Crews who inspect wind turbine blades cannot climb into the outer part of a blade, where the cavity narrows to a slot. They need a camera probe that they lower on a line into a blade parked straight down, and that brings back pictures of the walls all round. The line is plain rope from their own reel, which logs depth. They bring only the line and a karabiner, so the probe itself must turn freely without twisting the rope.

The probe must stay off the walls as the cavity changes width. Whatever rubs on the walls wears, and must be changed on site without tools. Between blades the probe stands on a flat floor to charge. Crews travel by air with it.

An inspection firm orders it in small lots from an instrument workshop with two fitters, a lathe and a small mill. The workshop has no money for moulds and buys in flat cutting and printed parts.

| Need | Target or limit |
|---|---|
| Volume | 20 a year |
| Cost to make | up to US$4,000 |
| Mass | up to 4.5 kg |
| Height, standing | up to 480 mm |
| Narrowest gap passed | 220 mm |
| Held off the walls | in cavities up to 420 mm wide |
| Pull on the line | 500 N |
| Lowering speed | up to 0.3 m/s |
| Pictures | full circle, neighbours overlapping 20% at 300 mm |
| Running time | 1 h at up to 45 W, lights steady |
| Battery | 14.4 V nominal, for the crews' 16.8 V, 2 A charger; under 100 Wh for air travel |
| Surroundings | −10 to 35 °C, dust and drips |
| Karabiner | 12 mm stock |
| Charge and data lead | M12 A-coded plug, eight poles |

## Design

**What the blade does to the probe**

Between a 220 mm gap and a 420 mm cavity each wall moves by 100 mm, so the guides need that travel on every side. The rope may pull 500 N when the probe is stuck, and I take that pull at up to 45°, which gives 354 N sideways. Loose masses such as the battery get 10 g for knocks. In use the dome leads, so everything inside hangs upside down.

**Staying off walls that move 100 mm**

A rigid cage that fills 420 mm cannot pass 220 mm. Sprung wheel arms can: swinging 45° either way, each needs 100 / (2 sin 45°) = 71 mm of length, plus a pivot, spring and wheel. Six of those are many small pieces to make and to snag.

I choose 16 nylon tufts in two rings of eight, 270 mm apart so that the body stays parallel to the walls. Tips reach 235 mm from the axis, a span of 470 mm. Each tuft has 61 filaments of 0.8 mm, potted in a 10 mm nylon tube stub. The stub pushes into a bought G1/4 fitting and comes out when the release ring is pressed. Its tapered nose opens the fitting's O-ring without cutting it.

The stubs are the widest rigid points, 190 mm across. A 220 mm gap leaves 15 mm a side. A filament bent to a radius of 12.5 mm is strained by 0.4 / 12.5 = 3.2%. All tufts together should drag with about 15 N, against at least 34 N of weight; this needs a test.

**Seeing all round at 0.3 m/s**

Four cameras would cover the circle, but each must then be used out to 45° off its axis. A flat wall is stretched there by 1/cos² 45° = 2. Six cameras meet at 30°, where the stretch is 1.33, so I pay for two more. They sit on a hexagonal housing, windows low and high in turn, each with a distance sensor.

The lens front is 60 mm from the axis. The rim of the nearest deck is at 75 mm and 37 mm along, which is 68° off the lens axis. That clears a 130° lens only if its entrance pupil lies within 2 mm of its front, to be checked on the lens chosen. Two exposures a second at 0.3 m/s give steps of 150 mm, against 270 mm between the tuft rings.

**A stack held by four rods**

Printed sections screwed end to end would put the rope's pull through nylon threads, which creep. Instead, metal decks and printed sections are stacked and drawn together by four 5 mm stainless rods on a 115 mm circle. The pull runs from eye to spindle, bearings, cup, tail plate, foot screws, rod feet, rods and top deck.

The stack holds 138 mm of nylon, which grows about 0.5 mm more than steel over 40 K. Disc springs under each nut absorb this. Eight single discs, with 280 N a rod at −10 °C, would hold a straight pull of 500 N but not a 45° pull with the head stuck: at the housing's upper end it gives 354 × 196 = 69 N m, against (1,120 − 354) × 58.5 = 45 N m. I therefore stack twenty discs in ten pairs. They give 585 N a rod, estimated at 520 N at −10 °C, and still 450 N there once the nylon has crept by 0.4 mm. That holds (1,800 − 354) × 58.5 = 85 N m, and at the top deck (1,800 − 354) × 71.7 = 104 N m, against 354 × 260 = 92 N m. Pressed by 2,340 N over about 1,200 mm², the nylon shortens at once by 2,340 × 138 / (1,700 × 1,200) = 0.16 mm; creep should add about as much again. The discs are 12 mm wide, since 15 mm ones stacked so high would meet the whisker fittings. If the dome itself jams, its bayonet catches carry the pull. The three narrow ones have roots about 14 × 3 mm, so 125 N each gives 3 MPa in a straight pull. At 45° one catch takes most of the load: up to 354 × (299 + 70) / 140 = 930 N bend it to 930 × 1.3 / 21 = 58 MPa, more than printed PA12 bears. The catches must be thickened, and the head ring's nylon screw lugs, which carry the same pull, worked out before a test.

**An eye that lets the probe stand**

An eye below the tail would stop the probe standing. I put it in a well 100 mm wide, where the M8 eye ends 2 mm above the floor. Its 20 mm opening takes 12 mm stock.

One bearing cannot resist a slanted pull. Two stainless 6000 bearings, 18 mm apart, can. With the side pull at the lower edge of the eye's opening, the near one carries 354 × 58.5 / 18 = 1.15 kN, against a static rating of at least 1.6 kN. The spindle's relief, 6.2 mm across, is weaker. The eye is therefore tightened to about 5.2 kN, 4.9 for the bending and 0.35 for the pull, so that its spacer stays clamped. That puts 5,200 / 30 = 173 MPa in the relief. If the clamping is lost, the relief bends alone and sees 354 × 31.5 / 23.4 = 480 MPa, at which the 303 stainless steel of the other swivel pieces would yield. The spindle is therefore of 17-4PH stainless steel, hardened to H1025: it yields at about 1,000 MPa, but is harder to turn. At work the well faces up and collects drips, so a shaft seal closes its floor, and a capped retainer with an O-ring closes the far end.

**Light and power in a closed shell**

A light band stands on each side of the cameras: a flexible LED matrix wrapped on an aluminium drum, behind a clear acrylic sleeve of 150 mm. Each matrix draws up to 33 W. Steady light is dimmed to 45%, so 66 × 0.45 + 6 for cameras + 6 for the computer = 42 W; converters and small loads bring it to about 45 W.

The charger calls for four lithium-ion cells in series. A 6.7 Ah pack holds 14.4 × 6.7 = 96 Wh, under the flight limit, and gives 96 / 45 = 2.1 h. A battery section of its own, even with the pack laid flat, would add 38 mm and a 4 mm deck. That takes 42 of the 61 mm left under the height limit, and adds a joint to seal. The pack therefore shares the dome with the computer and power board, which stand on an upright tray that leads their heat into the top deck.

There is no fan, since its openings would admit dust. Water that condenses on the power board could short it and start a fire, so all circuit boards must be varnished, with their sockets, lenses and sensor eyes masked; the model does not call for this yet. For recording, the lights flash for 50 ms with each exposure, and the draw falls to an estimated 21 W. Thermostats cut each light at 70 °C, and the pack's protection acts at 60 °C.

**Made without moulds**

At 20 a year, a mould for each of the dome, rings, housing and hoods would never pay back. They are nylon powder prints in PA12, which also allows captive nut pockets, bayonet slots and sensor turrets at no tooling cost. Plates, panels, panes and foam gaskets are laser-cut; the decks are then drilled on the mill. Drums, sleeves, cup and swivel pieces are turned. The cost aim also keeps fittings, bearings, cameras, computer and battery to stock types.

**Leads, assembly and service**

Camera and sensor leads rise through a 32 mm grommet in the hub board and plug in from above while the upper drum is open. Leads from the tail follow the same axis and pass an 80 × 44 mm window in the top deck. Nothing runs outside.

The swivel is built first and clamped to the tail plate by the rod feet. The lower band, camera section and upper band are lowered over the rods, then the hub board and top deck go on and the springs are drawn to 11.4 mm. Tray, head ring, cradle, battery and dome follow; tufts go in last. To reach the battery, a fitter removes one lock screw, twists the dome by 16° and undoes two strap screws. The sealed M12 port sits in the head ring, so the probe charges standing.

**Check against the brief**

- Volume of 20: no moulds are needed, but the two fitters' hours are still to be worked out.
- Cost: not costed. Printing, flat cutting and stock units serve it, but all parts and work must be priced.
- Mass: estimated at 3.5 to 4 kg; to be weighed.
- Height: met, 419 of 480 mm.
- Gap of 220 mm: met by the rigid parts, 190 mm; tuft drag to be tested.
- Held off walls to 420 mm: span met, 2 × 235 × cos 22.5° = 434 mm where a flat wall faces the space between two tufts; stiffness to be tested.
- Pull of 500 N: met by calculation for the bearings, the spindle and the joints that the rods clamp, straight and at 45°; not met for a 45° pull with the head stuck until the dome's catches are thickened and the head ring's lugs worked out, and then still to be tested.
- Free turning: to be tested; seal friction is estimated at 0.03 N m.
- Speed: to be tested. Where a wall is 50 mm from the lens, steps of 150 mm need a view of 2 × atan(75 / 50) = 113° along the probe; with less, narrow stretches must be lowered more slowly, which misses the 0.3 m/s, or be taken at three exposures a second, which need 90°. To keep blur to 0.3 mm, the exposure must be 1 ms.
- Overlap: estimated above 30% at 300 mm; to be tested.
- Running time: met on energy, 2.1 h. The draw of about 45 W leaves nothing to spare and must be measured. Heat to be tested; in warm weather the cut-offs may end steady light early. If that happens within the hour, the lights must be dimmed further or the drums cooled better.
- Battery, charger, karabiner and M12 lead: met, with 96 of 100 Wh, 4 × 4.2 = 16.8 V, 12 mm stock in a 20 mm eye, and an eight-pole port rated for 2 A.
- Tool-free change and standing: met, as the tufts release by hand and the eye ends 2 mm above the floor.
- Temperature, dust and drips: to be tested. The pack does not charge below 0 °C, so in frost it must be charged indoors. That misses the −10 °C asked for: before release a heating foil, fed by the charger, must be added to warm the pack first. Its room, its cut-out and a switch that keeps the pack from feeding it have to be worked out, and the model does not have it yet.

Some weak spots stay open. In narrow gaps the folded tufts cross some windows, so those stretches should be recorded both ways; the buyer must be asked whether that will do, or else the tuft rings must stand further apart. Some inner groups are located only by their screws, and some screws stand close to walls, where a driver's reach must be tried.

design.py (build123d, millimetres) builds the pieces and their assembly, and ends with product, the parts list, where each made piece names the folder of its shop programs. Its other words: bodies: what moves as one, the first standing still; joins: how the copies of a body hold; joints: a tree, each at 0 in the pose drawn; holds_by: the pair that keeps a setting, or hand, or load; lifted: off the floor for this move; flexible: thin and springy; stops: copies that meet at the end of a range; cables: drawn only; order: each copy with the way it comes from, and how far; show: about six seconds of the product at work; flexes: a piece that bends as the hinge; yearly: how many are made in a year; spec: the ratings, loads, sizes and flows of such a product; turn: leaves its place by turning. Part 1 of 3:

FILE: design.py
"""Whiskered camera probe that is lowered on a line into a wind turbine blade. It stands on its tail; at work the dome leads."""

import math

from build123d import *


# The stack, from the floor up
BODY_D = 150
CAP_D = 148
PLATE_T = 4
TAIL_RING_H = 30
BAND_H = 60
HOUSING_H = 108
HEAD_RING_H = 32
DOME_SKIRT = 39
Z_TAIL_RING = PLATE_T
Z_LOW_BAND = Z_TAIL_RING + TAIL_RING_H
Z_LOW_DECK = Z_LOW_BAND + BAND_H
Z_HOUSING = Z_LOW_DECK + PLATE_T
Z_HIGH_DECK = Z_HOUSING + HOUSING_H
Z_HIGH_BAND = Z_HIGH_DECK + PLATE_T
Z_TOP_DECK = Z_HIGH_BAND + BAND_H
Z_HEAD_RING = Z_TOP_DECK + PLATE_T
Z_DOME = Z_HEAD_RING + HEAD_RING_H
LEAD_IN, SMALL_LEAD_IN = 0.5, 0.3

# Holes for screws, pins and inserts
CLEAR = {2: 2.2, 2.5: 2.9, 3: 3.4, 4: 4.5, 5: 5.3}
INSERT_L, INSERT_HOLE_L = 4, 5
STANDOFF_D = 4.2
DOWEL_D, DOWEL_PRESS_D, DOWEL_SLIP_D, DOWEL_PRINTED_D = 3, 2.98, 3.1, 3.5
DOWEL_L, LONG_DOWEL_L = 8, 14
O_RING_CORD, O_RING_GAP, O_RING_GROOVE_W = 1.5, 1.2, 2  # squeezed by a fifth

# Whisker rings; each fitting screws into a captive G1/4 nut (ISO 228)
PORT_ANGLES = [22.5 + 45 * k for k in range(8)]
PORT_Z = 16
PORT_D, PORT_PITCH = 13.157, 1.337
PORT_FACE_R, PORT_FACE_D = 73, 21
PORT_HOLE_D, PORT_BOSS_R, PORT_BOSS_AF, PORT_NUT_R, PORT_NUT_AF, PORT_NUT_T = 13.5, 65, 22, 68.5, 17, 4
NUT_PLAY, NUT_BOSS_WALL = 0.3, 2
RING_WALL, RING_LAND_R, RING_FLANGE_T = 4, 68, 4
LUG_W, LUG_H = 8, 6
FRONT, REAR = 270, 90
BUTTON_D, BUTTON_FACE_D, BUTTON_TRAVEL, BUTTON_L = 16, 19, 1.5, 28
BUTTON_BOSS_D, BUTTON_SOCKET_D = 24, 27
LAMP_ANGLE, LAMP_FACE_R, LAMP_D, LAMP_PITCH, LAMP_L = 225, 74.5, 6, 0.5, 14

# At the back: the charge and data port in the head ring, and a membrane vent in the tail ring that evens out the pressure
JACK_D, JACK_PITCH, JACK_THREAD_L, JACK_AF, JACK_FLANGE_T, JACK_L = 16, 1.5, 11, 19, 3, 7
JACK_SEAT_R, JACK_FACE_D, JACK_NUT_T, JACK_PLUG_D, JACK_PLUG_L = 69, 25, 3, 12, 7
VENT_D, VENT_PITCH, VENT_THREAD_L, VENT_AF, VENT_FACE_R, VENT_FACE_D = 12, 1.5, 10, 15, 74, 19

# Fittings and whiskers
FITTING_L, FITTING_THREAD_L = 17, 9
COLLAR_D, COLLAR_T, COLLAR_GAP = 18, 3, 1.5
FITTING_SEAL_D, TUBE_SEAL_Z = 14.5, 6
STUB_D, STUB_WALL, STUB_L, STUB_SEAT = 10, 1, 21, 1
STUB_MOUTH_D = 9.2
STUB_NOSE_D, STUB_LEAD_ANGLE, STUB_NOSE_R, STUB_BLEND_R = 9, 15, 0.2, 1  # lead-in for the fitting's O-ring (ISO 3601-2)
STUB_LEAD_L = (STUB_D - STUB_NOSE_D) / 2 / math.tan(math.radians(STUB_LEAD_ANGLE))
TIP_R = 235
# In a 220 gap a filament has 15 to turn in and is strained by 3.2 percent at most; the tufts drag with 15 N, against 39 N of weight
FILAMENT_D, FILAMENT_PITCH, FILAMENT_RINGS, TUFT_SPLAY = 0.8, 0.85, 4, 1.3
POTTING_D, POTTING_L, POTTING_SUNK = 7.9, 8, 3  # the bond lies back from the stub's mouth, inside the collet
TUFT_SEAT = STUB_SEAT + STUB_L
TUFT_L = TIP_R - PORT_FACE_R - TUFT_SEAT
BEND_RANGE = 90

# Dome and its bayonet
DOME_WALL, DOME_RIM_R, DOME_RIM_H = 3, 69, 13
GROOVE_W, GROOVE_DEEP, GROOVE_FROM, GROOVE_TO, GROOVE_ANGLE = 10, 3, 11, 64, 180
TAB_ANGLES, TAB_HALF, TAB_R, TAB_H, TAB_PLAY = [0, 90, 180, 270], 28, 64, 12, 0.4
CATCH_R, CATCH_Z, CATCH_T, CATCH_ARC, TWIST = 66.8, 3, 3, 12, 16
KEY_ANGLE, KEY_ARC, GAP_ARC, KEY_GAP_ARC = 0, 26, 22, 34  # one catch is too wide for all gaps but its own
DOME_SEAM = 0.3  # the gasket lifts the dome until its catches bear
LOCK_Z, LOCK_FACE_R, LOCK_PAD_R, LOCK_PAD_ARC, LOCK_HOLE_D = 6, 72.3, 68.9, 10, 3.6

# Self-adhesive foam gaskets, squeezed by about a third
GASKET_T, GASKET_GAP, GASKET_W, GASKET_PLAY = 1.5, 1, 3, 0.25
RING_GASKET_R, RING_GASKET_T, RING_GROOVE = 69.5, 3, 2.1  # thicker, to follow the play of the bayonet
HOUSING_GASKET_R, HOOD_GASKET_W, CUP_GASKET_W = 54, 2, 2.5

# Light bands
SLEEVE_BORE = 145
SLEEVE_H = BAND_H - 2 * GASKET_GAP
DRUM_D, DRUM_RIM_D, DRUM_RIM_H = 137, 144.4, 2
DRUM_WALL, DRUM_BORE, DRUM_FLANGE_T = 1.5, 122, 5.5
BOLT_R = 64.5
DECK_SCREW_ANGLES = [60 * k for k in range(6)]
DECK_DOWEL_ANGLES, DECK_DOWEL_DEEP = [90, 270], 2.8  # blind, since the housing's gasket lies over them
RING_SCREW_ANGLES, RING_DOWEL_ANGLES = [45, 135, 225, 315], [0, 180]
LEAD_HOLE_D, THERMISTOR_ANGLE, THERMOSTAT_ANGLE, SEAM_ANGLE = 6, 70, 110, 100
THERMISTOR, THERMOSTAT = (3, 10), (4, 20)  # thickness and length
LED_ROWS, LED_COLUMNS, LED_PITCH, LED_W, LED_T, FLEX_T = 14, 108, 4, 3.1, 0.7, 0.3
TAPE_T = 0.2
FLEX_R = DRUM_D / 2 + TAPE_T

# Camera section: a hexagon whose faces have a window low and high in turn
FACE_ANGLES = [60 * k for k in range(6)]
FACE_R = 58.5
HOUSING_WALL, HOUSING_END_T, POST_R, POST_D = 4, 3, 59, 16
DECK_BORE, PILOT_PLAY, PILOT_H, PILOT_WALL = 88, 0.4, 3, 3
WINDOW_W, WINDOW_CORNER, WINDOW_SHIFT, WINDOW_SCREWS = 62, 3, 17, 55
HOOD_T, PANE_T = 2.5, 2
RECESS, RECESS_DEEP = (43, 54, 4), 12
HOOD_SIDE, HOOD_FLOOR, HOOD_PLAY = 1.5, 2, 0.3
HOOD = (RECESS[0] + 2 * HOOD_SIDE, RECESS[1] + 2 * HOOD_SIDE, RECESS[2] + HOOD_SIDE)
PANEL_W, PANEL_H, PANEL_T, PANEL_SHIFT, PANEL_SCREWS = 67.5, 39, 1.5, 34, (62, 31)
HATCH = (46, 22, 3)  # behind each panel, for a finger at the camera's plugs
CAMERA_W, CAMERA_SCREWS, LENS_D, CAMERA_SOCKET_Y = 32, 28, 14, -8
RANGER, RANGER_Y, RANGER_SCREWS, RANGER_EYE_D, RANGER_EYE_L, RANGER_AIR = (21, 10, 2), 21.5, 15, 6, 8, 0.5
BOSS_D, BOSS_H, PILOT_HOLE_D, BOARD_T, SOCKET_H = 5.5, 5, 1.7, 1.6, 5
HOOD_BACK = HOOD_T - RECESS_DEEP - HOOD_FLOOR
CAMERA_SEAT = HOOD_BACK - BOSS_H
RANGER_SEAT = HOOD_T - RANGER_AIR - RANGER_EYE_L

# Tie rods
ROD_R, ROD_ANGLES, ROD_D, ROD_L, ROD_THREAD_L = 57.5, [30, 150, 210, 330], 5, 275, 13
FOOT_AF, FOOT_L, FOOT_THREAD_L, ROD_ENTRY = 8, 22, 10, 9
FOOT_SCREW_D, FOOT_SCREW_L, FOOT_SINK_D = 4, 12, 9
# Disc springs under each nut take up what the nylon grows and creeps. A stack is 14 long when free; drawn to 11.4 it gives 585 N,
# 520 N at -10 C and 660 N at 60 C. The discs are narrow enough for the head ring's fittings to pass
DISC_D, DISC_BORE, DISC_T, DISC_PAIRS, DISC_STACK_H, WASHER_T = 12, 5.2, 0.5, 10, 11.4, 1

# Swivel in the tail well, which is wide enough for a karabiner; the bearings are 6000-2RS, the eye is DIN 582 M8, the shaft seal DIN 3760
WELL_D, WELL_H, WELL_WALL, WELL_ROOF_T = 100, 36, 1.5, 3
CUP_FLANGE_D, CUP_FLANGE_T = 124, 3  # clamped under the rod feet
BEARING_BORE, BEARING_D, BEARING_W, BEARING_SPAN, INNER_RING_D, SHOULDER_D = 10, 26, 8, 18, 15.1, 14
SEAL_BORE, SEAL_D, SEAL_W, LIP_D, LIP_T = 20, 28, 4, 22, 2.5
HUB_D, RETAINER_T, RETAINER_SCREW_R, RETAINER_SCREW_ANGLES, RETAINER_TAP_L = 38, 3, 16, [0, 120, 240], 8
SPIGOT_L, SPIGOT_PLAY, SPIGOT_LAND, RETAINER_BORE, RETAINER_DEEP, RETAINER_SEAL_D = 5, 0.1, 1.5, 21, 6, 23.5
SPINDLE_HEAD_H, SPINDLE_AF, SPINDLE_FLAT_H, JOURNAL_L, SPINDLE_L = 5, 12, 4, 31, 43
RELIEF_D, RELIEF_W, SPACER_L, SPACER_NECK_L, SPACER_BORE = 6.2, 3, 8.5, 1.5, 10.1
EYE_THREAD_D, EYE_PIN_D, EYE_PIN_L, EYE_PIN_Z = 8, 2.5, 16, 4.5  # the eye is drilled through the spindle in a trial fit
JOURNAL_D = BEARING_BORE - 0.01  # g6: the inner rings slide on, and the eye clamps them
CUP_D = WELL_D + 2 * WELL_WALL
TAIL_BORE = CUP_D + PILOT_PLAY
CUP_GROOVE_R = TAIL_BORE / 2 + CUP_GASKET_W + GASKET_PLAY
ROOF_Z = WELL_H + WELL_ROOF_T
SEAT_Z = WELL_H + SEAL_W + LIP_T
BEARING_STACK, BEARING_GAP = BEARING_SPAN + BEARING_W, BEARING_SPAN - BEARING_W
SPIGOT_D, RETAINER_GROOVE_D = BEARING_D - SPIGOT_PLAY, BEARING_D - 2 * O_RING_GAP
CUP_H = SEAT_Z + BEARING_STACK + SPIGOT_L
EYE_PIN_DOWN = BEARING_STACK + SPACER_L + EYE_PIN_Z

# Hub board, sockets up in the upper drum; the leads rise through its bore and are plugged from above before the top deck goes on
HUB_BOARD_D, HUB_BOARD_BORE, HUB_SCREW_R, HUB_SCREW_ANGLES, HUB_STANDOFF_L = 106, 36, 48.5, [45, 135, 225, 315], 20
CAMERA_SOCKET_X, CAMERA_SOCKET_PITCH, RANGER_SOCKET_Y, RANGER_SOCKET_PITCH = 45, 14, 26, 10.5
UPLINK_SOCKET, HUB_SUPPLY_SOCKET = (24, 6), (0, -42)
CAMERA_SOCKETS = [(side * CAMERA_SOCKET_X, side * k * CAMERA_SOCKET_PITCH) for side in (1, -1) for k in (-1, 0, 1)]
RANGER_SOCKETS = [(side * k * RANGER_SOCKET_PITCH, side * RANGER_SOCKET_Y) for side in (1, -1) for k in (1, 0, -1)]
UPLINK_SOCKETS = [(side * UPLINK_SOCKET[0], side * UPLINK_SOCKET[1]) for side in (1, -1)]

# Tray with computer and power board, whose heat it leads through pads into the top deck; the battery stands behind it
TRAY_T, TRAY_BEND_R, TRAY_Y, TRAY_W, TRAY_H, TRAY_FOOT_W, TRAY_FOOT_Y, TRAY_WING_Z = 2, 2, 2, 116, 106, 76, 46, 6
TRAY_CORNER, TRAY_STANDOFF_L = 4, 5
TRAY_SCREWS, CRADLE_SCREWS = [(x, 26) for x in (-14, 14)], [(x, y) for x in (-27, 27) for y in (18, 38)]
CABLE_WINDOW, CABLE_WINDOW_Y = (80, 44, 10), -25
BOARD_X, BOARD_W, COMPUTER_Z, COMPUTER_H, POWER_Z, POWER_EDGES = 29.5, 56, 49, 85, 60.5, (-53.5, 42.5)
COMPUTER_SCREWS = [(x, y) for x in (-24.5, 24.5) for y in (-19, 39)]  # Raspberry Pi pattern, 49 x 58
POWER_SCREWS = [(x, y) for x in (-24, 24) for y in (-28, 38.5)]
HEAT_PAD, PROCESSOR_AT, CONVERTERS_AT = (40, 25, 3.5), (0, 13), (3, 0)
SOCKET_ROW_Y = -47
PH_PITCH, XH_PITCH = 2, 2.5  # JST plugs
POWER_SOCKETS = {"lower light": (-19.5, SOCKET_ROW_Y), "lamp": (-7, SOCKET_ROW_Y), "hub": (5, SOCKET_ROW_Y), "upper light": (19.5, SOCKET_ROW_Y),
                 "computer": (-23.5, 11), "button": (-23.5, 30), "charger": (-15, 38), "battery": (-6, 31), "battery thermistor": (1, 38)}
USB_X, USB_HEIGHTS, NETWORK_X, NETWORK_HEIGHT, JACK_MOUTH, PLUG_L = -1, (6, 14), 17.75, 8.5, -45, 15
HEADER_AT, HEADER_H, PLUG_GRIP = (24.5, 10), 16, 0.02
BATTERY, BATTERY_CORNER, BATTERY_Y, BATTERY_LEAD = (75, 38, 68), 9, 28, (-23.5, 7)
CRADLE_WALL, CRADLE_FLOOR, CRADLE_PLAY, CRADLE_POST_Z, CRADLE_POST_X, CRADLE_POST_D = 2, 6, 0.5, 26, 44, 9
CRADLE_WINDOW, CRADLE_SINK, CRADLE_GRIP_H = (40, 20, 4), 2, 32
STRAP_Y, STRAP_W, STRAP_T, PAD_L, PAD_T, PAD_GAP = -7, 16, 3, 60, 3, 2
CRADLE_H = CRADLE_FLOOR + BATTERY[2] + 2 * PAD_GAP

UP = (Align.CENTER, Align.CENTER, Align.MIN)
DOWN = (Align.CENTER, Align.CENTER, Align.MAX)


def polar(radius, angle, z=0):
    return Vector(radius * math.cos(math.radians(angle)), radius * math.sin(math.radians(angle)), z)


def around(radius, angles, z=0):
    return [polar(radius, angle, z) for angle in angles]


def facing(angle, radius, z):
    """A plane that looks outward from the long axis, its y up."""
    return Plane(polar(radius, angle, z), x_dir=polar(1, angle + 90), z_dir=polar(1, angle))


def corners(width, height, z=0):
    return [(x * width / 2, y * height / 2, z) for x in (-1, 1) for y in (-1, 1)]


def grown(outline, by):
    """Width, height and corner radius of a rounded rectangle, larger all round."""
    width, height, corner = outline
    return width + 2 * by, height + 2 * by, corner + by


def half_section(points, angle=0):
    """A face through (radius, height) points, in the plane through Z at that angle."""
    with BuildSketch(Plane.XZ.rotated((0, 0, angle))) as section:
        Polygon(*points, align=None)
    return section.sketch


def ring_section(inner, outer, low, high, angle=0):
    return half_section([(inner, low), (outer, low), (outer, high), (inner, high)], angle)


def gasket_groove(z):
    return ring_section(RING_GASKET_R - GASKET_PLAY, RING_GASKET_R + GASKET_W + GASKET_PLAY, z - RING_GROOVE, z + RING_GROOVE)


def hexagon_band(inner, outer, z=0):
    with BuildSketch(Plane.XY.offset(z)) as band:
        RegularPolygon(outer, 6, major_radius=False, rotation=30)
        RegularPolygon(inner, 6, major_radius=False, rotation=30, mode=Mode.SUBTRACT)
    return band.sketch


def lug_outlines(angles, z=0):
    """Lugs that reach in from a ring's wall to the drum's bolt circle."""
    with BuildSketch(Plane.XY.offset(z)) as lugs:
        for angle in angles:
            with Locations(polar(BOLT_R + LUG_W / 4, angle)):
                SlotCenterToCenter(LUG_W / 2, LUG_W, rotation=angle)
    return lugs.sketch


def port_hexagons(across):
    """Outlines of the bosses and nut pockets behind a ring's ports."""
    with BuildSketch(*[facing(angle, PORT_BOSS_R, PORT_Z) for angle in PORT_ANGLES]) as hexagons:
        RegularPolygon(across / 2, 6, major_radius=False)
    return hexagons.sketch


def rear_hexagon(across, radius):
    """Outline of the boss or pocket that keeps the port, or the vent's nut, from turning."""
    with BuildSketch(facing(REAR, radius, PORT_Z)) as hexagon:
        RegularPolygon(across / 2, 6, major_radius=False, rotation=30)
    return hexagon.sketch


def window_side(angle):
    """-1 on the faces whose window is low, 1 where it is high."""
    return 1 if FACE_ANGLES.index(angle) % 2 else -1


def window_plane(angle, z=0):
    return facing(angle, FACE_R, z + HOUSING_H / 2 + window_side(angle) * WINDOW_SHIFT)


def panel_plane(angle, z=0):
    return facing(angle, FACE_R, z + HOUSING_H / 2 - window_side(angle) * PANEL_SHIFT)


# Printed shell


def make_dome():
    outer, inner = CAP_D / 2, CAP_D / 2 - DOME_WALL
    with BuildPart() as dome:
        with BuildSketch(Plane.XZ):
            with BuildLine():
                Polyline((inner, DOME_SKIRT), (inner, DOME_RIM_H + DOME_WALL), (DOME_RIM_R, DOME_RIM_H), (DOME_RIM_R, LEAD_IN),
                         (DOME_RIM_R + LEAD_IN, 0), (outer - LEAD_IN, 0), (outer, LEAD_IN), (outer, DOME_SKIRT))
                CenterArc((0, DOME_SKIRT), outer, 0, 90)
                Line((0, DOME_SKIRT + outer), (0, DOME_SKIRT + inner))
                CenterArc((0, DOME_SKIRT), inner, 0, 90)
            make_face()
        revolve(axis=Axis.Z)
        # The groove down one side, and the rib that backs it
        meridian = Plane((0, 0, DOME_SKIRT), x_dir=(0, 0, 1), z_dir=polar(1, GROOVE_ANGLE + 90))
        for low, high, width, more, mode in ((inner - GROOVE_DEEP, inner + 1, GROOVE_W + 2 * DOME_WALL, 2, Mode.ADD),
                                             (outer - GROOVE_DEEP, outer + 1, GROOVE_W, 0, Mode.SUBTRACT)):
            section = half_section([(low, -width / 2), (high, -width / 2), (high, width / 2), (low, width / 2)], GROOVE_FROM - more)
            revolve(meridian * section, Axis(meridian.origin, meridian.z_dir), GROOVE_TO - GROOVE_FROM + 2 * more, mode=mode)
        # Bayonet catches and the hole of the lock screw
        for angle in TAB_ANGLES:
            arc = KEY_ARC if angle == KEY_ANGLE else CATCH_ARC
            catch = ring_section(CATCH_R, DOME_RIM_R + 1, CATCH_Z, CATCH_Z + CATCH_T, angle - TAB_HALF + (TWIST + CATCH_ARC) / 2 - arc)
            revolve(catch, Axis.Z, arc)
        with Locations(facing(REAR, LOCK_FACE_R, LOCK_Z)):
            Cylinder(3.5, 2, align=UP, mode=Mode.SUBTRACT)
            Hole(LOCK_HOLE_D / 2, 2 * DOME_WALL)
    return dome.part


def make_head_ring():
    outer, inner, ledge, tab = CAP_D / 2, CAP_D / 2 - RING_WALL, HEAD_RING_H - LUG_H, DOME_RIM_R - TAB_PLAY
    rim, top, roof = HEAD_RING_H - DOME_SEAM, HEAD_RING_H + TAB_H, HEAD_RING_H + CATCH_Z + CATCH_T
    with BuildPart() as ring:
        revolve(half_section([(RING_LAND_R, 0), (outer, 0), (outer, rim), (RING_LAND_R, rim), (RING_LAND_R, ledge),
                              (inner, ledge - 2), (inner, RING_FLANGE_T), (RING_LAND_R, RING_FLANGE_T)]), Axis.Z)
        extrude(lug_outlines(RING_SCREW_ANGLES + RING_DOWEL_ANGLES), LUG_H)
        # Bayonet tabs, each with a slot whose mouth has a ramp and whose end stops the catch in line with the lock screw
        for angle, following in zip(TAB_ANGLES, TAB_ANGLES[1:] + TAB_ANGLES[:1]):
            start, arc = angle - TAB_HALF, 360 / len(TAB_ANGLES) - (KEY_GAP_ARC if following == KEY_ANGLE else GAP_ARC)
            revolve(half_section([(TAB_R, ledge + 2), (tab, ledge), (tab, top - 1), (tab - 1, top), (TAB_R, top)], start), Axis.Z, arc)
            slot = ring_section(CATCH_R - TAB_PLAY, tab + 0.1, roof - CATCH_T - DOME_SEAM - TAB_PLAY, roof, start - 1)
            revolve(slot, Axis.Z, 1 + (TWIST + CATCH_ARC) / 2, mode=Mode.SUBTRACT)
            with Locations(facing(start, CATCH_R - TAB_PLAY + 0.1, roof)):
                with Locations(Rot(0, 0, -15)):
                    Box(6, 1.2, 3, align=UP, mode=Mode.SUBTRACT)
        # The pad onto which the lock screw draws the dome
        pad = [(TAB_R + 1, HEAD_RING_H - 1), (LOCK_PAD_R, HEAD_RING_H - 1), (LOCK_PAD_R, top - 2), (TAB_R + 1, top - 1)]
        revolve(half_section(pad, REAR - LOCK_PAD_ARC / 2), Axis.Z, LOCK_PAD_ARC)
        extrude(port_hexagons(PORT_BOSS_AF), inner + 1 - PORT_BOSS_R)
        extrude(port_hexagons(PORT_NUT_AF + NUT_PLAY), PORT_NUT_R - PORT_BOSS_R, both=True, mode=Mode.SUBTRACT)
        with Locations(*[facing(angle, PORT_FACE_R, PORT_Z) for angle in PORT_ANGLES]):
            Cylinder(PORT_FACE_D / 2, RING_WALL, align=UP, mode=Mode.SUBTRACT)
            Hole(PORT_HOLE_D / 2, PORT_FACE_R - PORT_BOSS_R)
        # The button's seat, with room for a socket on its nut
        with Locations(facing(FRONT, RING_LAND_R, PORT_Z)):
            Cylinder(BUTTON_BOSS_D / 2, inner + 1 - RING_LAND_R, align=UP)
            Cylinder(BUTTON_SOCKET_D / 2, 10, align=DOWN, mode=Mode.SUBTRACT)
        with Locations(facing(FRONT, PORT_FACE_R, PORT_Z)):
            Cylinder(BUTTON_FACE_D / 2, RING_WALL, align=UP, mode=Mode.SUBTRACT)
            Hole(BUTTON_D / 2 + 0.15, 10)
        # The port goes in from inside, so that its plugs pass no hole
        extrude(rear_hexagon(JACK_AF + 2 * NUT_BOSS_WALL, JACK_SEAT_R - JACK_FLANGE_T), JACK_FLANGE_T + 2)
        extrude(rear_hexagon(JACK_AF + NUT_PLAY, JACK_SEAT_R), -10, mode=Mode.SUBTRACT)
        with Locations(facing(REAR, PORT_FACE_R, PORT_Z)):
            Cylinder(JACK_FACE_D / 2, RING_WALL, align=UP, mode=Mode.SUBTRACT)
            Hole(JACK_D / 2 + 0.15, 10)
        with Locations(facing(REAR, LOCK_PAD_R, HEAD_RING_H + LOCK_Z)):
            Hole(2, 6)
        with Locations(*around(BOLT_R, RING_SCREW_ANGLES)):
            Hole(CLEAR[3] / 2, LUG_H + 1)
        with Locations(*around(BOLT_R, RING_DOWEL_ANGLES)):
            Hole(DOWEL_PRINTED_D / 2, LUG_H + 1)
        for z in (0, HEAD_RING_H):
            revolve(gasket_groove(z), Axis.Z, mode=Mode.SUBTRACT)
    return ring.part


def make_tail_ring():
    outer, inner, flange = BODY_D / 2, BODY_D / 2 - RING_WALL, TAIL_RING_H - RING_FLANGE_T
    with BuildPart() as ring:
        revolve(half_section([(RING_LAND_R, 0), (outer - LEAD_IN, 0), (outer, LEAD_IN), (outer, TAIL_RING_H), (DRUM_BORE / 2, TAIL_RING_H),
                              (DRUM_BORE / 2, flange), (inner, flange), (inner, RING_FLANGE_T), (RING_LAND_R, RING_FLANGE_T)]), Axis.Z)
        extrude(lug_outlines(RING_DOWEL_ANGLES, RING_FLANGE_T), TAIL_RING_H - RING_FLANGE_T)  # clear of the cup's flange
        extrude(port_hexagons(PORT_BOSS_AF), inner + 1 - PORT_BOSS_R)
        extrude(port_hexagons(PORT_NUT_AF + NUT_PLAY), PORT_NUT_R - PORT_BOSS_R, both=True, mode=Mode.SUBTRACT)
        with Locations(*[facing(angle, PORT_FACE_R, PORT_Z) for angle in PORT_ANGLES]):
            Cylinder(PORT_FACE_D / 2, RING_WALL, align=UP, mode=Mode.SUBTRACT)
            Hole(PORT_HOLE_D / 2, PORT_FACE_R - PORT_BOSS_R)
        with Locations(facing(LAMP_ANGLE, RING_LAND_R, PORT_Z)):
            Cylinder(LAMP_D, inner + 1 - RING_LAND_R, align=UP)
        with Locations(facing(LAMP_ANGLE, LAMP_FACE_R, PORT_Z)):
            Cylinder(LAMP_D / 2 + 1.5, RING_WALL, align=UP, mode=Mode.SUBTRACT)
            Hole(LAMP_D / 2 + 0.15, 8)
        # The vent screws into a captive nut
        extrude(rear_hexagon(VENT_AF + 2 * NUT_BOSS_WALL, PORT_BOSS_R), inner + 1 - PORT_BOSS_R)
        extrude(rear_hexagon(VENT_AF + NUT_PLAY, PORT_NUT_R), -10, mode=Mode.SUBTRACT)
        with Locations(facing(REAR, VENT_FACE_R, PORT_Z)):
            Cylinder(VENT_FACE_D / 2, RING_WALL, align=UP, mode=Mode.SUBTRACT)
            Hole(VENT_D / 2 + 0.15, 10)
        with Locations(*around(BOLT_R, RING_SCREW_ANGLES, TAIL_RING_H)):
            Hole(CLEAR[3] / 2, RING_FLANGE_T + 1)
        with Locations(*around(BOLT_R, RING_DOWEL_ANGLES)):
            Hole(DOWEL_PRINTED_D / 2, TAIL_RING_H + 1)
        revolve(gasket_groove(0), Axis.Z, mode=Mode.SUBTRACT)
    return ring.part


def make_camera_housing():
    pilot, bore = (DECK_BORE - PILOT_PLAY) / 2, (DECK_BORE - PILOT_PLAY) / 2 - PILOT_WALL
    with BuildPart() as housing:
        with BuildSketch():
            RegularPolygon(FACE_R, 6, major_radius=False, rotation=30)
        extrude(amount=HOUSING_H)
        with BuildSketch(Plane.XY.offset(HOUSING_END_T)):
            RegularPolygon(FACE_R - HOUSING_WALL, 6, major_radius=False, rotation=30)
            with PolarLocations(POST_R, 6, 30):
                Circle(POST_D / 2, mode=Mode.SUBTRACT)
        extrude(amount=HOUSING_H - 2 * HOUSING_END_T, mode=Mode.SUBTRACT)
        # Each end has a pilot for its deck and a groove for a gasket
        for z, way in ((0, -1), (HOUSING_H, 1)):
            end = z + way * PILOT_H
            revolve(half_section([(0, z), (pilot, z), (pilot, end - way * LEAD_IN), (pilot - LEAD_IN, end), (0, end)]), Axis.Z)
            groove = hexagon_band(HOUSING_GASKET_R - GASKET_PLAY, HOUSING_GASKET_R + GASKET_W + GASKET_PLAY, z)
            extrude(groove, GASKET_GAP, both=True, mode=Mode.SUBTRACT)
        Hole(bore)
        with Locations(*around(ROD_R, ROD_ANGLES)):
            Hole(ROD_D / 2 + 0.25)
        # Openings for hoods and hatches, each in a rebate for its gasket
        for plane, opening, gasket in ((window_plane, grown(HOOD, HOOD_PLAY), HOOD_GASKET_W), (panel_plane, HATCH, GASKET_W)):
            for outline, depth in ((opening, 1 - HOOD_BACK), (grown(opening, gasket + GASKET_PLAY), GASKET_GAP)):
                with BuildSketch(*map(plane, FACE_ANGLES)):
                    RectangleRounded(*outline)
                extrude(amount=-depth, mode=Mode.SUBTRACT)
        # Holes for heat-set inserts
        with Locations(*map(window_plane, FACE_ANGLES)), GridLocations(WINDOW_SCREWS, WINDOW_SCREWS, 2, 2):
            Hole(3.5 / 2, INSERT_HOLE_L)
        with Locations(*map(panel_plane, FACE_ANGLES)), GridLocations(*PANEL_SCREWS, 2, 2):
            Hole(3 / 2, INSERT_HOLE_L)
    return housing.part


def make_camera_hood():
    with BuildPart() as hood:
        with BuildSketch():
            RectangleRounded(WINDOW_W, WINDOW_W, WINDOW_CORNER)
        extrude(amount=HOOD_T)
        with BuildSketch():
            RectangleRounded(*HOOD)
        extrude(amount=HOOD_BACK)
        chamfer(hood.edges().group_by(Axis.Z)[0], LEAD_IN)
        with BuildSketch(Plane.XY.offset(HOOD_T)):
            RectangleRounded(*RECESS)
        extrude(amount=-RECESS_DEEP, mode=Mode.SUBTRACT)
        # A turret brings the distance sensor's eye up to the pane, whose echo would else blind it
        with BuildSketch(Plane.XY.offset(HOOD_BACK + HOOD_FLOOR)):
            with Locations((0, RANGER_Y)):
                RectangleRounded(*grown(RANGER, HOOD_PLAY + HOOD_SIDE))
            RectangleRounded(*RECESS, mode=Mode.INTERSECT)
        extrude(amount=RECESS_DEEP - RANGER_AIR - 1)
        with BuildSketch(Plane.XY.offset(RANGER_SEAT)):
            with Locations((0, RANGER_Y)):
                RectangleRounded(*grown(RANGER, HOOD_PLAY))
        extrude(amount=HOOD_BACK - RANGER_SEAT, mode=Mode.SUBTRACT)
        # Bosses for the camera
        with Locations(*corners(CAMERA_SCREWS, CAMERA_SCREWS, CAMERA_SEAT)):
            Cylinder(BOSS_D / 2, BOSS_H, align=UP)
        with Locations(*HOOD_SCREWS):
            Hole(PILOT_HOLE_D / 2, BOSS_H + 0.8)
        Hole(LENS_D / 2 + HOOD_PLAY)
        with Locations((0, RANGER_Y)):
            Hole(RANGER_EYE_D / 2 + HOOD_PLAY)
        with GridLocations(WINDOW_SCREWS, WINDOW_SCREWS, 2, 2):
            Hole(CLEAR[2.5] / 2)
    return hood.part


def make_battery_cradle():
    """Its front wall shields the pack from the tray; its back half is low, so that fingers grip the pack's ends."""
    length, width = BATTERY[0] + 2 * CRADLE_PLAY, BATTERY[1] + 2 * CRADLE_PLAY
    with BuildPart() as cradle:
        with BuildSketch():
            RectangleRounded(length + 2 * CRADLE_WALL, width + 2 * CRADLE_WALL, BATTERY_CORNER + CRADLE_WALL)
        extrude(amount=CRADLE_H)
        # Posts for the strap; they end above the tie rods' nuts
        with BuildSketch(Plane.XY.offset(CRADLE_H)):
            with Locations((0, STRAP_Y)):
                SlotCenterToCenter(2 * CRADLE_POST_X, CRADLE_POST_D)
        extrude(amount=CRADLE_POST_Z - CRADLE_H)
        with BuildSketch(Plane.XY.offset(CRADLE_FLOOR)):
            RectangleRounded(length, width, BATTERY_CORNER)
        extrude(amount=CRADLE_H, mode=Mode.SUBTRACT)
        with Locations((0, STRAP_Y + CRADLE_POST_D / 2 + 1, CRADLE_H)):
            Box(2 * CRADLE_POST_X, width, CRADLE_GRIP_H, align=(Align.CENTER, Align.MIN, Align.MAX), mode=Mode.SUBTRACT)
        with BuildSketch():
            RectangleRounded(*CRADLE_WINDOW)
        extrude(amount=CRADLE_FLOOR, mode=Mode.SUBTRACT)
        with Locations(*[(x, y - BATTERY_Y, CRADLE_FLOOR) for x, y in CRADLE_SCREWS]):
            Hole(CLEAR[3] / 2, CRADLE_FLOOR)
            Hole(3.25, CRADLE_SINK)
        with Locations((0, STRAP_Y, CRADLE_H)), GridLocations(2 * CRADLE_POST_X, 0, 2, 1):
            Hole(2, INSERT_HOLE_L + 1)
    return cradle.part


HOOD_SCREWS = corners(CAMERA_SCREWS, CAMERA_SCREWS, CAMERA_SEAT) + [(x * RANGER_SCREWS / 2, RANGER_Y, RANGER_SEAT) for x in (-1, 1)]

# Plates and sheet


def make_tail_plate():
    with BuildPart() as plate:
        with BuildSketch():
            Circle(BODY_D / 2)
            Circle(TAIL_BORE / 2, mode=Mode.SUBTRACT)  # mouth of the well
        extrude(amount=PLATE_T)
        with Locations(*around(BOLT_R, RING_DOWEL_ANGLES)):
            Hole(DOWEL_PRESS_D / 2)
        with Locations(*[Plane(at, z_dir=(0, 0, -1)) for at in around(ROD_R, ROD_ANGLES)]):
            CounterSinkHole(CLEAR[4] / 2, FOOT_SINK_D / 2, counter_sink_angle=90)
    return plate.part


def make_deck():
    """Its face at z = 0 meets a drum."""
    with BuildPart() as deck:
        with BuildSketch():
            Circle(BODY_D / 2)
            Circle(DECK_BORE / 2, mode=Mode.SUBTRACT)
        extrude(amount=PLATE_T)
        for radius, angles, d in DECK_HOLES:
            with Locations(*around(radius, angles)):
                Hole(d / 2)
        with Locations(*around(BOLT_R, DECK_DOWEL_ANGLES)):
            Hole(DOWEL_SLIP_D / 2, DECK_DOWEL_DEEP)
    return deck.part


def make_top_deck():
    with BuildPart() as deck:
        with BuildSketch():
            Circle(BODY_D / 2)
            with Locations((0, CABLE_WINDOW_Y)):
                RectangleRounded(*CABLE_WINDOW, mode=Mode.SUBTRACT)
        extrude(amount=PLATE_T)
        for radius, angles, d in TOP_DECK_HOLES:
            with Locations(*around(radius, angles)):
                Hole(d / 2)
        with Locations(*TRAY_SCREWS, *CRADLE_SCREWS):
            Hole(3 / 2)
    return deck.part


# Circles of holes: radius, angles, diameter
DECK_HOLES = [(ROD_R, ROD_ANGLES, CLEAR[5]), (BOLT_R, DECK_SCREW_ANGLES, CLEAR[3]), (HUB_SCREW_R, HUB_SCREW_ANGLES, STANDOFF_D)]
TOP_DECK_HOLES = [(ROD_R, ROD_ANGLES, CLEAR[5]), (BOLT_R, RING_SCREW_ANGLES, CLEAR[3]), (BOLT_R, RING_DOWEL_ANGLES, DOWEL_SLIP_D)]
TRAY_STANDOFFS = [(BOARD_X - x, COMPUTER_Z - y) for x, y in COMPUTER_SCREWS] + [(x - BOARD_X, y + POWER_Z) for x, y in POWER_SCREWS]


def make_window_pane():
    with BuildPart() as pane:
        with BuildSketch():
            RectangleRounded(WINDOW_W, WINDOW_W, WINDOW_CORNER)
        extrude(amount=PANE_T)
        with GridLocations(WINDOW_SCREWS, WINDOW_SCREWS, 2, 2):
            Hole(CLEAR[2.5] / 2)
    return pane.part


def make_face_panel():
    with BuildPart() as panel:
        with BuildSketch():
            RectangleRounded(PANEL_W, PANEL_H, PANEL_T)
        extrude(amount=PANEL_T)
        with GridLocations(*PANEL_SCREWS, 2, 2):
            Hole(CLEAR[2] / 2)
    return panel.part


def make_board_tray():
    heel = TRAY_BEND_R + TRAY_T
    with BuildPart() as tray:
        with BuildSketch(Plane.YZ):
            with Locations((TRAY_Y + heel, heel)):
                Circle(heel)
                Circle(TRAY_BEND_R, mode=Mode.SUBTRACT)
                Rectangle(heel, heel, align=Align.MAX, mode=Mode.INTERSECT)
        extrude(amount=TRAY_FOOT_W / 2, both=True)
        with BuildSketch() as foot:
            with Locations((0, TRAY_Y + heel)):
                Rectangle(TRAY_FOOT_W, TRAY_FOOT_Y - TRAY_Y - heel, align=(Align.CENTER, Align.MIN))
            fillet(foot.vertices().group_by(Axis.Y)[-1], TRAY_CORNER)
            with Locations(*TRAY_SCREWS, *CRADLE_SCREWS):
                Circle(CLEAR[3] / 2, mode=Mode.SUBTRACT)
        extrude(amount=TRAY_T)
        with BuildSketch(Plane.XZ.offset(-TRAY_Y)):
            with Locations((0, heel)):
                Rectangle(TRAY_FOOT_W, TRAY_WING_Z, align=(Align.CENTER, Align.MIN))
            with Locations((0, TRAY_WING_Z)):
                RectangleRounded(TRAY_W, TRAY_H - TRAY_WING_Z, TRAY_CORNER, align=(Align.CENTER, Align.MIN))
            with Locations(*TRAY_STANDOFFS):
                Circle(STANDOFF_D / 2, mode=Mode.SUBTRACT)
        extrude(amount=-TRAY_T)
    return tray.part


def make_battery_strap():
    with BuildPart() as strap:
        with BuildSketch():
            RectangleRounded(2 * CRADLE_POST_X + CRADLE_POST_D + 1, STRAP_W, TRAY_CORNER)
        extrude(amount=STRAP_T)
        with GridLocations(2 * CRADLE_POST_X, 0, 2, 1):
            Hole(CLEAR[3] / 2)
    return strap.part


def make_battery_pad():
    with BuildPart() as pad:
        with BuildSketch():
            RectangleRounded(PAD_L, STRAP_W, 1)
        extrude(amount=PAD_T)
    return pad.part


def make_sleeve_gasket():
    with BuildPart() as gasket:
        revolve(ring_section(SLEEVE_BORE / 2, BODY_D / 2, 0, GASKET_T), Axis.Z)
    return gasket.part


def make_ring_gasket():
    with BuildPart() as gasket:
        revolve(ring_section(RING_GASKET_R, RING_GASKET_R + GASKET_W, 0, RING_GASKET_T), Axis.Z)
    return gasket.part


def make_housing_gasket():
    with BuildPart() as gasket:
        extrude(hexagon_band(HOUSING_GASKET_R, HOUSING_GASKET_R + GASKET_W), GASKET_T)
    return gasket.part


def make_hood_gasket():
    with BuildPart() as gasket:
        with BuildSketch():
            RectangleRounded(*grown(HOOD, HOOD_PLAY + HOOD_GASKET_W))
            RectangleRounded(*grown(HOOD, HOOD_PLAY), mode=Mode.SUBTRACT)
        extrude(amount=GASKET_T)
    return gasket.part


def make_panel_gasket():
    with BuildPart() as gasket:
        with BuildSketch():
            RectangleRounded(*grown(HATCH, GASKET_W))
            RectangleRounded(*HATCH, mode=Mode.SUBTRACT)
        extrude(amount=GASKET_T)
    return gasket.part


def make_cup_gasket():
    with BuildPart() as gasket:
        revolve(ring_section(TAIL_BORE / 2, TAIL_BORE / 2 + CUP_GASKET_W, 0, GASKET_T), Axis.Z)
    return gasket.part


# Turned and sawn pieces


def make_light_drum():
    """Its end at z = 0 is toward a whisker ring, the other meets a deck. The rims centre the sleeve."""
    rim, skin, bore, inside = DRUM_RIM_D / 2, DRUM_D / 2, DRUM_BORE / 2, DRUM_D / 2 - DRUM_WALL
    half = [(inside, DRUM_FLANGE_T), (bore, DRUM_FLANGE_T), (bore, LEAD_IN), (bore + LEAD_IN, 0), (rim - LEAD_IN, 0), (rim, LEAD_IN),
            (rim, DRUM_RIM_H), (skin, DRUM_RIM_H)]
    with BuildPart() as drum:
        revolve(half_section(half + [(r, BAND_H - z) for r, z in reversed(half)]), Axis.Z)
        with Locations(*around(BOLT_R, RING_SCREW_ANGLES), *around(BOLT_R, DECK_SCREW_ANGLES, BAND_H)):
            Hole(3 / 2, DRUM_FLANGE_T + 1)
        with Locations(*around(BOLT_R, RING_DOWEL_ANGLES), *around(BOLT_R, DECK_DOWEL_ANGLES, BAND_H)):
            Hole(DOWEL_PRESS_D / 2, DRUM_FLANGE_T + 1)
        with Locations(facing(REAR, skin, BAND_H / 2)):
            Hole(LEAD_HOLE_D / 2, 2 * DRUM_WALL)
    return drum.part


def make_light_sleeve():
    bore, outside, c = SLEEVE_BORE / 2, BODY_D / 2, SMALL_LEAD_IN
    with BuildPart() as sleeve:
        revolve(half_section([(bore, c), (bore + c, 0), (outside, 0), (outside, SLEEVE_H), (bore + c, SLEEVE_H), (bore, SLEEVE_H - c)]), Axis.Z)
    return sleeve.part


def make_swivel_cup():
    well, wall, flange, hub, c = WELL_D / 2, CUP_D / 2, CUP_FLANGE_D / 2, HUB_D / 2, LEAD_IN
    seat, lip, seal, mouth = BEARING_D / 2, LIP_D / 2, SEAL_D / 2, SMALL_LEAD_IN
    with BuildPart() as cup:
        revolve(half_section([(well, -PILOT_H + mouth), (well + mouth, -PILOT_H), (wall - mouth, -PILOT_H), (wall, -PILOT_H + mouth), (wall, 0),
                              (flange, 0), (flange, CUP_FLANGE_T), (wall, CUP_FLANGE_T), (wall, ROOF_Z - c), (wall - c, ROOF_Z), (hub, ROOF_Z),
                              (hub, CUP_H - c), (hub - c, CUP_H), (seat + c, CUP_H), (seat, CUP_H - c), (seat, SEAT_Z), (lip, SEAT_Z),
                              (lip, WELL_H + SEAL_W), (seal, WELL_H + SEAL_W), (seal, WELL_H + c), (seal + c, WELL_H), (well, WELL_H)]), Axis.Z)
        revolve(ring_section(wall, CUP_GROOVE_R, 0, GASKET_GAP), Axis.Z, mode=Mode.SUBTRACT)
        with Locations(*around(ROD_R, ROD_ANGLES)):
            Hole(CLEAR[FOOT_SCREW_D] / 2, CUP_FLANGE_T + 1)
        with Locations(*around(RETAINER_SCREW_R, RETAINER_SCREW_ANGLES, CUP_H)):
            Hole(3 / 2, RETAINER_TAP_L)
            Hole(2.5 / 2, RETAINER_TAP_L + 2)
    return cup.part


def make_bearing_retainer():
    """A closed cap with an O-ring, which shuts the bearings' room off from the electronics."""
    spigot, floor, end, c = SPIGOT_D / 2, RETAINER_GROOVE_D / 2, SPIGOT_PLAY - SPIGOT_L, LEAD_IN
    with BuildPart() as retainer:
        revolve(half_section([(0, RETAINER_T), (HUB_D / 2, RETAINER_T), (HUB_D / 2, 0), (spigot, 0), (spigot, end + c), (spigot - c, end), (0, end)]), Axis.Z)
        revolve(ring_section(floor, spigot, -SPIGOT_LAND - O_RING_GROOVE_W, -SPIGOT_LAND), Axis.Z, mode=Mode.SUBTRACT)
        with Locations((0, 0, end)):
            Hole(RETAINER_BORE / 2, RETAINER_DEEP)
        with Locations(*around(RETAINER_SCREW_R, RETAINER_SCREW_ANGLES)):
            Hole(CLEAR[3] / 2)
    return retainer.part


def make_swivel_spindle():
    head, journal, relief, screw_r, c = SHOULDER_D / 2, JOURNAL_D / 2, RELIEF_D / 2, EYE_THREAD_D / 2, LEAD_IN
    with BuildPart() as spindle:
        revolve(half_section([(0, SPINDLE_HEAD_H), (head - c, SPINDLE_HEAD_H), (head, SPINDLE_HEAD_H - c), (head, 0), (journal, 0),
                              (journal, c - JOURNAL_L), (journal - c, -JOURNAL_L), (relief, -JOURNAL_L), (relief, -JOURNAL_L - RELIEF_W),
                              (screw_r, -JOURNAL_L - RELIEF_W), (screw_r, 1 - SPINDLE_L), (screw_r - 1, -SPINDLE_L), (0, -SPINDLE_L)]), Axis.Z)
        with BuildSketch(Plane.XY.offset(SPINDLE_HEAD_H)):
            Circle(SHOULDER_D)
            RegularPolygon(SPINDLE_AF / 2, 6, major_radius=False, mode=Mode.SUBTRACT)
        extrude(amount=-SPINDLE_FLAT_H, mode=Mode.SUBTRACT)
        with Locations(Plane.YZ.shift_origin((0, 0, -EYE_PIN_DOWN))):
            Hole(EYE_PIN_D / 2)
    return spindle.part


def make_swivel_spacer():
    """The eye's whole collar bears on it, and the shaft seal runs on it."""
    bore, land, neck, step, c = SPACER_BORE / 2, SEAL_BORE / 2, SHOULDER_D / 2, SPACER_L - SPACER_NECK_L, LEAD_IN
    with BuildPart() as spacer:
        revolve(half_section([(bore, 0), (land, 0), (land, step - 2 * c), (land - c, step), (neck, step), (neck, SPACER_L), (bore, SPACER_L)]), Axis.Z)
    return spacer.part


def make_bearing_spacer():
    with BuildPart() as spacer:
        revolve(ring_section(SPACER_BORE / 2, SHOULDER_D / 2, 0, BEARING_GAP), Axis.Z)
    return spacer.part


def make_outer_spacer():
    with BuildPart() as spacer:
        revolve(ring_section(LIP_D / 2, SPIGOT_D / 2, 0, BEARING_GAP), Axis.Z)
    return spacer.part


def make_tie_rod():
    with BuildPart() as rod:
        Cylinder(ROD_D / 2, ROD_L, align=UP)
        chamfer(rod.edges().filter_by(GeomType.CIRCLE), LEAD_IN)
    return rod.part


def make_rod_foot():
    with BuildPart() as foot:
        with BuildSketch():
            RegularPolygon(FOOT_AF / 2, 6, major_radius=False)
        extrude(amount=FOOT_L)
        Hole(3.3 / 2)
        Hole(FOOT_SCREW_D / 2, FOOT_THREAD_L - 2)
        with Locations((0, 0, FOOT_L)):
            Hole(4.2 / 2, FOOT_THREAD_L + 4)
            Hole(ROD_D / 2, FOOT_THREAD_L + 1)
    return foot.part


def make_whisker_stub():
    """Its nose is a cone with rounded edges, which opens the fitting's O-ring without cutting it."""
    outer, inner = STUB_D / 2, STUB_D / 2 - STUB_WALL
    with BuildPart() as stub:
        with BuildSketch(Plane.XZ) as section:
            nose, blend = (STUB_NOSE_D / 2, 0), (outer, STUB_LEAD_L)
            Polygon((inner, 0), nose, blend, (outer, STUB_L), (inner, STUB_L), align=None)
            for corner, radius in ((nose, STUB_NOSE_R), (blend, STUB_BLEND_R)):
                fillet(section.vertices().sort_by_distance(corner)[0], radius)
        revolve(axis=Axis.Z)
        chamfer(stub.edges().group_by(Axis.Z)[-1].sort_by(SortBy.RADIUS)[0], (STUB_MOUTH_D - STUB_D) / 2 + STUB_WALL)  # no edge for the filaments
    return stub.part


# Circuit boards, bare


def make_power_board():
    with BuildPart() as board:
        with BuildSketch():
            with Locations((0, POWER_EDGES[0])):
                Rectangle(BOARD_W, POWER_EDGES[1] - POWER_EDGES[0], align=(Align.CENTER, Align.MIN))
            with Locations(*POWER_SCREWS):
                Circle(2.7 / 2, mode=Mode.SUBTRACT)
        extrude(amount=BOARD_T)
    return board.part


def make_hub_board():
    with BuildPart() as board:
        with BuildSketch():
            Circle(HUB_BOARD_D / 2)
            Circle(HUB_BOARD_BORE / 2, mode=Mode.SUBTRACT)
            with Locations(*around(HUB_SCREW_R, HUB_SCREW_ANGLES)):
                Circle(3.2 / 2, mode=Mode.SUBTRACT)
        extrude(amount=BOARD_T)
    return board.part


# Bought units


def make_whisker():
    """A knot of nylon filaments, bonded at the root, that spreads toward its tip."""
    with BuildPart() as tuft:
        with Locations((0, 0, -POTTING_SUNK)):
            Cylinder(POTTING_D / 2, POTTING_L, align=DOWN)
        for ring in range(FILAMENT_RINGS + 1):
            with Locations((0, 0, -POTTING_SUNK - 0.3)), PolarLocations(ring * FILAMENT_PITCH, max(6 * ring, 1)):
                Cylinder(FILAMENT_D / 2, TUFT_L + POTTING_SUNK, rotation=(0, TUFT_SPLAY * ring / FILAMENT_RINGS, 0), align=UP)
    return tuft.part

def make_fitting():
    """G1/4 push-in fitting for 10 mm tube, tightened by its inside hexagon."""
    with BuildPart() as fitting:
        revolve(half_section([(0, -FITTING_THREAD_L), (PORT_D / 2 - 0.8, -FITTING_THREAD_L), (PORT_D / 2, 0.8 - FITTING_THREAD_L), (PORT_D / 2, 0), (10, 0),
                              (10, 7.5), (8.5, 9), (7.8, 9), (7.8, 10.5), (8.5, 10.5), (8.5, FITTING_L - 1), (7.5, FITTING_L), (6.5, FITTING_L),
                              (6.5, FITTING_L - 6), (STUB_D / 2, FITTING_L - 6), (STUB_D / 2, STUB_SEAT), (0, STUB_SEAT)]), Axis.Z)
        # Grooves for its O-rings, under the shoulder and round the tube
        seal = (FITTING_SEAL_D + O_RING_CORD) / 2
        revolve(ring_section(seal - O_RING_GROOVE_W / 2, seal + O_RING_GROOVE_W / 2, 0, O_RING_GAP), Axis.Z, mode=Mode.SUBTRACT)
        with Locations((0, 0, TUBE_SEAL_Z)):
            Cylinder(STUB_D / 2 + O_RING_GAP, O_RING_GROOVE_W, mode=Mode.SUBTRACT)
        with BuildSketch(Plane.XY.offset(STUB_SEAT)):
            RegularPolygon(3, 6, major_radius=False)
        extrude(amount=-FITTING_THREAD_L - STUB_SEAT, mode=Mode.SUBTRACT)
    return fitting.part


def make_release_ring():
    """The fitting's collet: its four jaws bite the stub, and let go when the blue ring is pressed."""
    low, high, jaws = FITTING_L + COLLAR_GAP, FITTING_L + COLLAR_GAP + COLLAR_T, FITTING_L - 4.5
    bore, bite = STUB_D / 2 + 0.1, STUB_D / 2 - 0.04
    with BuildPart() as ring:
        revolve(half_section([(bite, jaws), (6.5, jaws), (6.5, low), (COLLAR_D / 2, low), (COLLAR_D / 2, high - 0.8),
                              (COLLAR_D / 2 - 0.8, high), (bore + 1, high), (bore, high - 1), (bore, jaws + 3), (bite, jaws + 2)]), Axis.Z)
        with Locations((0, 0, jaws)), PolarLocations(0, 2, 0, 180):
            Box(COLLAR_D, 1, 4, align=UP, mode=Mode.SUBTRACT)
    return ring.part


def wrap(radius, thickness):
    """A strip laid round the drum between its rims, open at the seam."""
    gap = 360 / LED_COLUMNS / 4
    with BuildPart() as strip:
        revolve(ring_section(radius, radius + thickness, DRUM_RIM_H + 0.2, BAND_H - DRUM_RIM_H - 0.2, SEAM_ANGLE + gap / 2), Axis.Z, 360 - gap)
    return strip.part


def make_thermal_tape():
    with BuildPart() as tape:
        add(wrap(DRUM_D / 2, TAPE_T))
        with Locations(facing(REAR, FLEX_R, BAND_H / 2)):
            Hole(LEAD_HOLE_D / 2, 1)
    return tape.part


def make_led_flex():
    """The flexible circuit of an LED matrix."""
    return wrap(FLEX_R, FLEX_T)


def make_led_array():
    with BuildPart() as column:
        with Locations(facing(0, FLEX_R + FLEX_T, BAND_H / 2)), GridLocations(0, LED_PITCH, 1, LED_ROWS):
            Box(LED_W, LED_W, LED_T, align=UP)
    return Part([Rot(0, 0, SEAM_ANGLE + 360 * (k + 0.5) / LED_COLUMNS) * led for k in range(LED_COLUMNS) for led in column.solids()])


def drum_sensor(size, angle):
    """A flat case that is bonded to the inside of a drum."""
    inside, (thickness, length) = DRUM_D / 2 - DRUM_WALL, size
    with BuildPart() as sensor:
        revolve(ring_section(inside - thickness, inside, (BAND_H - length) / 2, (BAND_H + length) / 2, angle - 3), Axis.Z, 6)
    return sensor.part


def make_thermistor():
    return drum_sensor(THERMISTOR, THERMISTOR_ANGLE)


def make_thermostat():
    return drum_sensor(THERMOSTAT, THERMOSTAT_ANGLE)


def make_heat_pad():
    with BuildPart() as pad:
        Box(*HEAT_PAD)
    return pad.part


def make_grommet():  # one flange only, since the LED matrix lies over it
    neck = LEAD_HOLE_D / 2 + 0.15
    with BuildPart() as grommet:
        revolve(half_section([(1.6, DRUM_WALL - 0.2), (neck, DRUM_WALL - 0.2), (neck, -0.1), (4.5, -0.1), (4.5, -2), (1.6, -2)]), Axis.Z)
    return grommet.part


def make_harness_grommet():
    neck = HUB_BOARD_BORE / 2
    with BuildPart() as grommet:
        revolve(half_section([(neck - 2, -1.5), (neck + 2, -1.5), (neck + 2, 0), (neck, 0), (neck, BOARD_T), (neck + 0.7, BOARD_T),
                              (neck - 0.5, BOARD_T + 1.5), (neck - 2, BOARD_T + 1.5)]), Axis.Z)
    return grommet.part


def make_camera():
    with BuildPart() as camera:
        with BuildSketch():
            RectangleRounded(CAMERA_W, CAMERA_W, 2)
            with GridLocations(CAMERA_SCREWS, CAMERA_SCREWS, 2, 2):
                Circle(1.2, mode=Mode.SUBTRACT)
        extrude(amount=-BOARD_T)
        Box(15, 15, BOSS_H - 0.5, align=UP)
        revolve(half_section([(0, 0), (LENS_D / 2, 0), (LENS_D / 2, 17), (LENS_D / 2 - 0.5, 17.5), (5, 17.5), (4.5, 16.5), (0, 16.5)]), Axis.Z)
        with Locations((0, 0, 10)):
            Sphere(8, arc_size1=54, align=None)
        with Locations((0, CAMERA_SOCKET_Y, -BOARD_T)):
            Box(9, 4.5, SOCKET_H, align=DOWN)
    return camera.part


def make_distance_sensor():
    with BuildPart() as sensor:
        with BuildSketch():
            RectangleRounded(*RANGER)
            with GridLocations(RANGER_SCREWS, 0, 2, 1):
                Circle(1.2, mode=Mode.SUBTRACT)
        extrude(amount=-BOARD_T)
        Cylinder(RANGER_EYE_D / 2, RANGER_EYE_L, align=UP)
        with Locations((0, 0, -BOARD_T)):
            Box(8, 4.5, SOCKET_H, align=DOWN)
    return sensor.part


def make_button():
    with BuildPart() as button:
        revolve(half_section([(0, -BUTTON_L), (6.5, -BUTTON_L), (6.5, -20), (BUTTON_D / 2, -20), (BUTTON_D / 2, 0), (9, 0), (9, 1.2), (8, 2), (6.6, 2),
                              (6.6, -6 - BUTTON_TRAVEL), (0, -6 - BUTTON_TRAVEL)]), Axis.Z)
    return button.part


def make_button_plunger():
    with BuildPart() as plunger:
        revolve(ring_section(0, 6.55, -6, 1.9), Axis.Z)
        with Locations((0, 0, 21)):
            Sphere(20, mode=Mode.SUBTRACT)
    return plunger.part


def make_status_lamp():
    with BuildPart() as lamp:
        revolve(half_section([(0, -LAMP_L), (LAMP_D / 2, -LAMP_L), (LAMP_D / 2, 0), (4, 0), (4, 1.5), (3, 2.5), (0, 2.5)]), Axis.Z)
        with Locations((0, 0, 1.7)):
            Sphere(2.8)
    return lamp.part


def make_port_socket():  # M12 A-coded, IEC 61076-2-101
    with BuildPart() as socket:
        Cylinder(JACK_D / 2, JACK_THREAD_L, align=UP)
        with BuildSketch():
            RegularPolygon(JACK_AF / 2, 6, major_radius=False, rotation=30)
        extrude(amount=-JACK_FLANGE_T)
        Cylinder(JACK_PLUG_D / 2, JACK_L, align=DOWN)
        with Locations((0, 0, JACK_THREAD_L)):
            Hole(JACK_PLUG_D / 2, JACK_PLUG_L + 1.5)
            Cylinder(4, JACK_THREAD_L, align=DOWN)
    return socket.part


def make_port_cap():
    with BuildPart() as cap:
        revolve(half_section([(0, 1), (4.5, 1), (4.5, -JACK_PLUG_L), (JACK_PLUG_D / 2, -JACK_PLUG_L), (JACK_PLUG_D / 2, 0), (JACK_D / 2, 0),
                              (JACK_D / 2, 6), (JACK_D / 2 - 1, 7), (0, 7)]), Axis.Z)
        with Locations((0, 0, 1)), PolarLocations(JACK_D / 2 + 0.4, 12):
            Cylinder(1, 6, align=UP, mode=Mode.SUBTRACT)
    return cap.part


def make_vent():
    with BuildPart() as vent:
        Cylinder(VENT_D / 2, VENT_THREAD_L, align=DOWN)
        with BuildSketch():
            RegularPolygon(VENT_AF / 2, 6, major_radius=False)
        extrude(amount=3)
        Cylinder(VENT_AF / 2 - 0.5, 6, align=UP)
        with Locations((0, 0, -VENT_THREAD_L)):
            Hole(3, VENT_THREAD_L + 4.5)
        with Locations((0, 0, 4)), PolarLocations(0, 2, 0, 180):
            Box(VENT_AF, 3, 1, mode=Mode.SUBTRACT)
    return vent.part


def make_line_eye():
    with BuildPart() as eye:
        revolve(half_section([(0, 0), (10, 0), (10, -3), (6, -8.5), (0, -8.5)]), Axis.Z)
        with Locations((0, 0, -18)):
            Torus(14, 4, rotation=(0, 90, 0))
        Hole(EYE_THREAD_D / 2, 12)
        with Locations(Plane.YZ.shift_origin((0, 0, -EYE_PIN_Z))):
            Hole(EYE_PIN_D / 2)
    return eye.part


def make_eye_pin():
    with BuildPart() as pin:
        revolve(ring_section(EYE_PIN_D / 2 - 0.5, EYE_PIN_D / 2, -EYE_PIN_L / 2, EYE_PIN_L / 2, 10), Axis.Z, 340)
    return pin.part
